Hello,

We sell spare parts for small pick-and-place robots, sheet feeders and moulding-machine take-out arms, all online. We need our own vacuum suction cup and expect to sell 20,000 a year. We'd like to buy it at €2.50 or less, ready to pack.

Our customers' arms end in a plain, round-nosed hollow stem, 9 mm in diameter, reaching 13 mm below a shoulder, nose included. The hose behind it has a 6 mm bore, and the cup must not be narrower than that anywhere. Below the shoulder there is 28 mm of height for the cup. The smallest smooth patch on the goods is 30 mm across. Several cups often share one light arm, so please keep each under 3 g.

At 60 kPa below atmosphere, one cup must carry 0.5 kg of smooth, airtight goods, with the arm accelerating upwards at up to 5 m/s². Goods can lie up to 8 degrees out of square with the stem, and stack height varies by 2 mm while the arm always stops at the same level. When the cup grips a light sheet of up to 100 g, it should draw it up by at least 1.5 mm, so that it parts from the sheet below.

It works indoors at 5 to 40 °C, often on surfaces with a film of machine or press oil.

Most returns of the cups we resell now are for leaks, or because the cup came off. Buyers fit it by hand, with no tools or glue, and it should then resist a straight pull of 15 N. We post cups loose in padded envelopes, so one that gets squashed on the way must recover and seal.

Regards,
Purchasing

---

**What the cup has to hold**

The payload and the upward acceleration give 0.5 × (9.81 + 5) = 7.4 N. I want the lip to seal at twice that, about 15 N. The stem joint must also resist a 15 N pull.

Angle is the harder demand. Across a 27 mm lip, 8 degrees is 27 × tan 8° = 3.8 mm of height difference. The cup must also absorb 2 mm of stack variation and still have travel left to raise a sheet.

**One fold above a conical lip**

A plain cup with no fold is the cheapest layout. Its lip would have to take the whole 3.8 mm, but the lip cone here is only 3.3 mm deep. Pressing it onto a high stack would also use up the travel needed to lift the sheet.

Two folds would give more travel. They could fit in 28 mm if the free part of the neck were shortened. But each fold adds an outside groove that the mould must open around, and another ridge that the rubber must be stripped over. One fold and the flattening of the lip should together cover the travel, so I use one fold, a waist and a conical lip.

**A lip that fits the 30 mm patch**

The lip is 27 mm across. Its full circle at 60 kPa gives 573 mm² × 0.06 MPa = 34 N, a ceiling that a deformed lip never reaches. I estimate that it still seals at about 15 N, to be tested.

When the cone flattens, its 8.65 mm slant lies where 8 mm lay before. The lip can therefore spread to 28.3 mm at most. With 0.4 mm of moulding tolerance it reaches 28.7 mm, which leaves about 0.6 mm a side for placing error.

The lip is about 1.9 mm thick beside the waist and thins to 0.7 mm at its edge, so the outside gives first. The back of the cone flares into a flatter brim. Underneath, a flat band about 0.9 mm wide touches the work first. The throat's edge starts 3.3 mm above the work, which is the lip's room to flatten.

**A fold that the vacuum can shut**

The fold is 20 mm across, with outer faces 24 degrees from level. Inside is a chamber 14.4 mm across. Its upper wall is 0.9 mm thick. The lower wall thins to 0.8 mm at the waist, where the cup should tilt.

The chamber's width is the main compromise. It must reach past the waist, which is 12.5 mm outside, or there are no two thin walls to fold. A 12 mm chamber would stop short of that. A wider one is harder to mould, because the 8 mm throat has to stretch over the core that forms it. At 14.4 mm that ratio is 1.8.

The chamber's circle at 60 kPa gives 163 mm² × 0.06 MPa = 9.8 N towards shutting the fold, and bending the rubber takes part of it. I estimate that the fold alone, if it starts fully open, raises a 100 g sheet by 2.2 mm. Under the full 0.5 kg it shuts less far. That is acceptable, since only light sheets need parting.

The stroke allowed is 3 mm. Where the chamber's straight faces begin, just behind its rounded mouth, they stand 3.5 mm apart, so there is room. The groove at the waist opens at 55 degrees, so with the cup relaxed an 8 degree tilt doesn't close it.

Sharp corners in a bellows start cracks. The waist is rounded to 0.3 mm, the chamber's root to 0.7 mm and the chamber's edges at throat and bore to 1 mm.

**Staying on the stem without a clamp**

A clip around the neck would hold well, but it adds a part, a fitting step and something hard near the goods. I let the neck grip by its own stretch.

An 8 mm bore, like the throat's, would stretch by only 12.5% on the 9 mm stem. At its loosest, 8.2 mm, I estimate a squeeze of 0.08 MPa. Over π × 9 × 13 = 368 mm², at a friction of 0.6, that would hold 18 N, less a little for the rounded nose. But oil can bring the friction down to about 0.2, and then it would hold only 6 N.

So the bore is 6.2 mm where it grips, a stretch of 45%. With ±0.2 mm it runs from 6 mm, the least the air may have, to 6.4 mm. At 6.4 mm the rubber is stretched 1.406 times at the bore and 1.139 times outside. With a shear modulus of about 1 MPa, the squeeze is then 1 × (ln(1.406 / 1.139) + (1 / 1.139² − 1 / 1.406²) / 2) = 0.34 MPa.

The stem's nose can be up to 4.5 mm long, half the stem's width, so only the top 8.5 mm of the bore is narrow. Further down it could press on the nose and push the cup off, so there it widens to 8 mm. Less the rounded edge, 8.2 mm grips, and on an oily stem that holds π × 9 × 8.2 × 0.34 × 0.2 = 16 N.

The price is a harder push. At the tightest bore the squeeze is 0.41 MPa. With a wet friction of 0.3 that makes π × 9 × 8.2 × 0.41 × 0.3 = 29 N of rubbing, and opening the bore takes about 10 N more, so about 40 N in all.

The neck is 11.6 mm outside, which makes its wall 2.7 mm along the narrow bore and 1.8 mm below it. A neck 14 mm outside would grip harder but add about 0.76 cm³, or 0.9 g, and take the cup past 3 g. The neck is 15.7 mm long, so the stem ends 2.7 mm above the fold and leaves it free to move. The bore's edge is rounded to 0.3 mm, and the stem's round nose does the rest of the leading-in.

**Oil, price and the choice of rubber**

Natural rubber swells in oil. Silicone is supple, but dearer and weaker in oil. Nitrile rubber at 55 Shore A stands the oil, suits 5 to 40 °C and is cheap. It serves for neck, fold and lip alike, so the cup is one piece with no insert to bond or come loose.

**Moulding a hollow fold**

Printing would leave layer lines on the sealing face, and 20,000 a year is enough to pay for a mould. Pressing a blank of rubber in an open mould is simple, but the lip lies beyond the narrow waist, where a pressed blank fills less surely. So the cup is transfer moulded: the rubber is pushed into a closed mould.

A top plate forms the neck and the upper face of the fold. Two sliding halves form the waist and draw out sideways. A solid core forms the whole airway and the sealing face. The mould therefore parts at the two rims, at the neck's end and, between the sliding halves, across the waist, and no parting line crosses the sealing face. That matters for returns over leaks.

Rubber enters through a ring gate at the neck's end and has to travel the full length to the lip, which is why the edge is no thinner than 0.7 mm. Compressed air then blows the cup off the core. The floor of the chamber slopes at 30 degrees to lead the throat over. The compound needs a hot elongation of 200% or more.

If a cycle takes five minutes, one cavity needs 20,000 × 5 / 60 = 1,670 hours a year. That is about one press on one shift, but its 12 cups an hour bring in only €30, less than a manned press costs. So the mould has four cavities, which make 48 cups, or €120, an hour and need the press for about 420 hours a year. If press and operator cost €60 an hour, that is €1.25 a cup. It leaves €1.25, or €25,000 a year, for the mould, rubber and trimming.

**The way of the air, fitting and replacement**

Air runs straight through lip, throat, chamber and bore, nowhere narrower than 6.2 mm as drawn, against the hose's 6 mm. That narrowest part is the top of the neck, which the stem stretches open. There are no cables, and the hose belongs to the arm.

After moulding, the gate is cut off flush, the flash is trimmed and the lip is inspected. The buyer wets the bore with water, pushes the neck 13 mm up to the shoulder and sets the arm to press the cup by 1 to 3 mm. A worn cup is pulled off and replaced.

**Check against the brief**

- **Height within 28 mm:** met, 24.5 mm.
- **Patch of 30 mm:** met, 28.7 mm with the lip flat and at its largest, if the arm places it within about 0.6 mm of the patch's centre, which the buyer has yet to confirm.
- **Mass under 3 g:** met, about 2.5 g (2.2 cm³ at 1.15 g/cm³).
- **Airway of at least 6 mm:** met, 6.2 mm as drawn and 6 mm at its tightest.
- **Stem of 9 mm, 13 mm long, fitted by hand:** met by size; the effort of pushing it on, an estimated 40 N at the tightest bore, is to be tested.
- **0.5 kg at 60 kPa and 5 m/s²:** to be tested; 7.4 N against an estimated 15 N.
- **Pull of 15 N:** to be tested, on an oiled stem and a dry one; estimated at 16 N on an oily stem with the bore at its loosest. Once slackening takes more than 1 N of that, it misses. So before release the neck must be made thicker along its grip, within the 3 g, and its slackened hold worked out.
- **8 degrees out of square:** to be tested; the shape allows 10.
- **2 mm of stack variation:** to be tested together with the tilt; on square goods the 3 mm stroke covers it, with the arm set 1 mm deep on the lowest stack.
- **Sheet of 100 g raised by 1.5 mm:** to be tested. Vacuum shortens the empty cup by an estimated 5.5 mm, so about 2.5 mm remains after the deepest approach, less what the sheet's weight takes.
- **Oil and 5 to 40 °C:** served by nitrile; the compound is to be tested.
- **Recovery after posting:** to be tested, after days squashed flat.
- **€2.50:** not costed, but a single cavity would miss it. One piece, nitrile and a mould of four cavities serve it. Quotes must show whether mould, rubber and trimming fit in the €1.25 left.

The weak spots come from my own trade-offs and stay open. Stripping the throat over the core stretches the rubber hard, by an estimated 140% at the worst spot, and needs a trial with the real compound. The neck's hold on an oily stem has little to spare, and rubber kept stretched slackens and can crack with age, so it needs the thicker grip, a compound protected against ozone and a long trial on the stem. Porous goods and side loads allow far less than 0.5 kg.

design.py (build123d, millimetres) builds the pieces and their assembly, and ends with product, the parts list, where each made piece names the folder of its shop programs.

FILE: design.py
"""Bellows vacuum suction cup with 1.5 folds and a long push-on neck: one moulding of nitrile rubber."""
import math

from build123d import *


# Neck: it is pushed 13 deep over the host's round-nosed vacuum stem of 9. Stretched by 41 to 50%, it seals
# and grips with 15 N or more at an oily friction of 0.2
HEIGHT = 24.5
BORE_D = 8.0  # throat, and the neck below the grip
GRIP_D = 6.2  # 6 at its tightest, for the air
GRIP_LENGTH = 8.5  # the part of the stem that is straight whatever its nose
GRIP_LEAD = 1.0  # cone between grip and bore
NECK_D = 11.6
NECK_END_R = 0.3  # both edges; the inner one leads the stem in
NECK_ROOT_R = 0.3

# Fold
FOLD_D = 20.0
FOLD_Z = 6.7
FOLD_ANGLE = 24  # both faces, from level
FOLD_RIM_R = 0.3
WAIST_R = 0.3
FOLD_WALL = 0.9
CHAMBER_ROOT_R = 0.7  # makes the chamber 14.4 across: the throat strips over it, and vacuum still shuts the fold
RAMP_ANGLE = 30  # floor of the chamber, from level: it thins the wall to 0.8 at the waist and leads the throat over the core
BORE_END_R = 1.0

# Lip: a cone that thins outward and flares into a brim
LIP_D = 27.0
LIP_EDGE = 0.7
LIP_EDGE_R = 0.3
LIP_ANGLE = 31  # back of the cone, from level
BRIM_D = 24.4  # where the back of the cone meets the brim
BRIM_ANGLE = 8
BRIM_BLEND_R = 2.0
SEAL_D = 24.0  # where the inside of the cone meets the sealing face
SEAL_BLEND_R = 3.0
THROAT_Z = 3.3
THROAT_R = 0.3
THROAT_TOP_R = 1.0

# Elastic travel and load
TILT = 10  # degrees each way, about any level axis through the waist
STROKE = 3.0  # of the fold: vacuum alone shuts it by 2.4, a push of the host by the rest
STROKE_ARC_R = 150
WAIST_BAND = 0.6
PAYLOAD_KG = 0.5  # estimated, on smooth, airtight work at 60 kPa of vacuum, where the lip still seals at three times this

FOLD_SLOPE, RAMP_SLOPE, LIP_SLOPE, BRIM_SLOPE = (math.tan(math.radians(a)) for a in (FOLD_ANGLE, RAMP_ANGLE, LIP_ANGLE, BRIM_ANGLE))
FOLD_SINE = math.sin(math.radians(FOLD_ANGLE))

# Corners of the section as (radius, z), before they are rounded
LIP_RIM = (LIP_D / 2, LIP_EDGE)
BRIM = (BRIM_D / 2, LIP_EDGE + (LIP_D - BRIM_D) / 2 * BRIM_SLOPE)
FOLD_RIM = (FOLD_D / 2 + FOLD_RIM_R / FOLD_SINE - FOLD_RIM_R, FOLD_Z)
WAIST_RADIUS = (BRIM[1] - FOLD_Z + BRIM[0] * LIP_SLOPE + FOLD_RIM[0] * FOLD_SLOPE) / (LIP_SLOPE + FOLD_SLOPE)
WAIST_Z = BRIM[1] + (BRIM[0] - WAIST_RADIUS) * LIP_SLOPE
WAIST = (WAIST_RADIUS, WAIST_Z)
NECK_ROOT = (NECK_D / 2, FOLD_Z + (FOLD_RIM[0] - NECK_D / 2) * FOLD_SLOPE)
NECK_END = (NECK_D / 2, HEIGHT)
SEAL = (SEAL_D / 2, 0)
THROAT = (BORE_D / 2, THROAT_Z)
ROOT_CENTRE = FOLD_RIM[0] - (FOLD_WALL + CHAMBER_ROOT_R) / FOLD_SINE  # the root of the chamber is an arc about this radius
BORE_END = (BORE_D / 2, FOLD_Z + (ROOT_CENTRE - BORE_D / 2) * FOLD_SLOPE + CHAMBER_ROOT_R * math.hypot(1, FOLD_SLOPE))
THROAT_TOP = (BORE_D / 2, FOLD_Z - (ROOT_CENTRE - BORE_D / 2) * RAMP_SLOPE - CHAMBER_ROOT_R * math.hypot(1, RAMP_SLOPE))
CHAMBER_DEPTH = (BORE_END[1] - THROAT_TOP[1]) / (FOLD_SLOPE + RAMP_SLOPE)
CHAMBER_ROOT = (BORE_D / 2 + CHAMBER_DEPTH, BORE_END[1] - CHAMBER_DEPTH * FOLD_SLOPE)
GRIP_FOOT = (BORE_D / 2, HEIGHT - GRIP_LENGTH - GRIP_LEAD)
GRIP_END = (GRIP_D / 2, HEIGHT - GRIP_LENGTH)
MOUTH = (GRIP_D / 2, HEIGHT)


def ring(builder, corner):
    """The circular edge that runs through a corner of the section."""
    circles = builder.edges().filter_by(GeomType.CIRCLE)
    return min(circles, key=lambda e: math.dist((e.radius, e.arc_center.Z), corner))


def make_suction_cup():
    with BuildPart() as cup:
        # Lip, fold and neck
        with BuildSketch(Plane.XZ):
            Polygon((0, 0), (LIP_D / 2, 0), LIP_RIM, BRIM, WAIST, FOLD_RIM, NECK_ROOT, NECK_END, (0, HEIGHT), align=None)
        revolve(axis=Axis.Z)

        # Air way: lip cone, throat, chamber and bore
        with BuildSketch(Plane.XZ):
            Polygon((0, 0), SEAL, THROAT, THROAT_TOP, CHAMBER_ROOT, BORE_END, GRIP_FOOT, GRIP_END, MOUTH, (0, HEIGHT), align=None)
        revolve(axis=Axis.Z, mode=Mode.SUBTRACT)

        # The brim, which rolls onto the work
        fillet(ring(cup, BRIM), BRIM_BLEND_R)
        fillet(ring(cup, SEAL), SEAL_BLEND_R)
        fillet(ring(cup, LIP_RIM), LIP_EDGE_R)

        # The three ring hinges, rounded against cracks: waist, fold rim and neck root
        fillet(ring(cup, WAIST), WAIST_R)
        fillet(ring(cup, THROAT), THROAT_R)
        fillet(ring(cup, THROAT_TOP), THROAT_TOP_R)
        fillet(ring(cup, FOLD_RIM), FOLD_RIM_R)
        fillet(ring(cup, CHAMBER_ROOT), CHAMBER_ROOT_R)
        fillet(ring(cup, NECK_ROOT), NECK_ROOT_R)
        fillet(ring(cup, BORE_END), BORE_END_R)

        # The end of the neck
        fillet([ring(cup, NECK_END), ring(cup, MOUTH)], NECK_END_R)
    return cup.part


if __name__ == "__main__":
    suction_cup = make_suction_cup()
    assembly = Compound(children=[
        Location((0, 0, 0)) * suction_cup,  # Suction cup-1
    ])

    CUP = "Suction cup-1"
    SHUT = round(math.degrees(STROKE / STROKE_ARC_R), 2)  # the full stroke, in degrees of its arc

    product = {
        "name": "Bellows vacuum suction cup 27 x 24.5 x 6.2",
        "yearly": 20000,
        "part_of": "robot's vacuum gripper",
        "pieces": {"Suction cup": {"folder": "suction_cup", "material": "rubber NBR", "finish": "black rubber"}},  # grade and hardness (55 Shore A)
        "bodies": {"cup": [CUP]},
        # No drives and no electrics: the host leans the neck, the atmosphere shuts the fold, the rubber springs back
        "limbs": [
            {"name": "waist tilt", "of": CUP, "box": [[-LIP_D, -LIP_D, WAIST_Z + WAIST_BAND / 2], [LIP_D, LIP_D, HEIGHT + 1]],
             "at": [0, 0, WAIST_Z], "axis": [0, 1, 0], "range": [-TILT, TILT]},
            {"name": "fold stroke", "of": CUP, "box": [[-LIP_D, -LIP_D, -1], [LIP_D, LIP_D, WAIST_Z - WAIST_BAND / 2]],
             "at": [0, STROKE_ARC_R, WAIST_Z], "axis": [-1, 0, 0], "range": [0, SHUT]},
        ],
        "tools": [{"on": CUP, "at": [0, 0, 0], "payload_kg": PAYLOAD_KG}],
        "carries": [{"on": [CUP], "newtons": round(PAYLOAD_KG * 9.81, 1)}],
        "stands": False,
        "mounted": [CUP],
        "order": [{"put": [CUP]}],
        "show": [
            {"move": {"waist tilt": TILT}, "seconds": 0.8},  # the lip stays flat on the work while the stem comes in at a slant
            {"move": {"waist tilt": -TILT}, "seconds": 1.2},
            {"move": {"waist tilt": 0}, "seconds": 0.8},
            {"move": {"fold stroke": SHUT}, "seconds": 0.9},  # pressed on and evacuated: the fold shuts and the lip rises
            {"move": {"fold stroke": 0}, "seconds": 0.7},  # vented: it springs open
            {"move": {"fold stroke": SHUT}, "seconds": 0.9},  # the next pick
            {"move": {"fold stroke": 0}, "seconds": 0.7},
        ],
        "spec": {
            "size": [LIP_D, LIP_D, HEIGHT],
            "grams": 2.5,
            "flows": [{"of": "air", "bar": -0.6, "in": [0, 0, 1], "out": [0, 0, HEIGHT - 1], "bore": 6}],  # for a hose of 6 bore
        },
    }
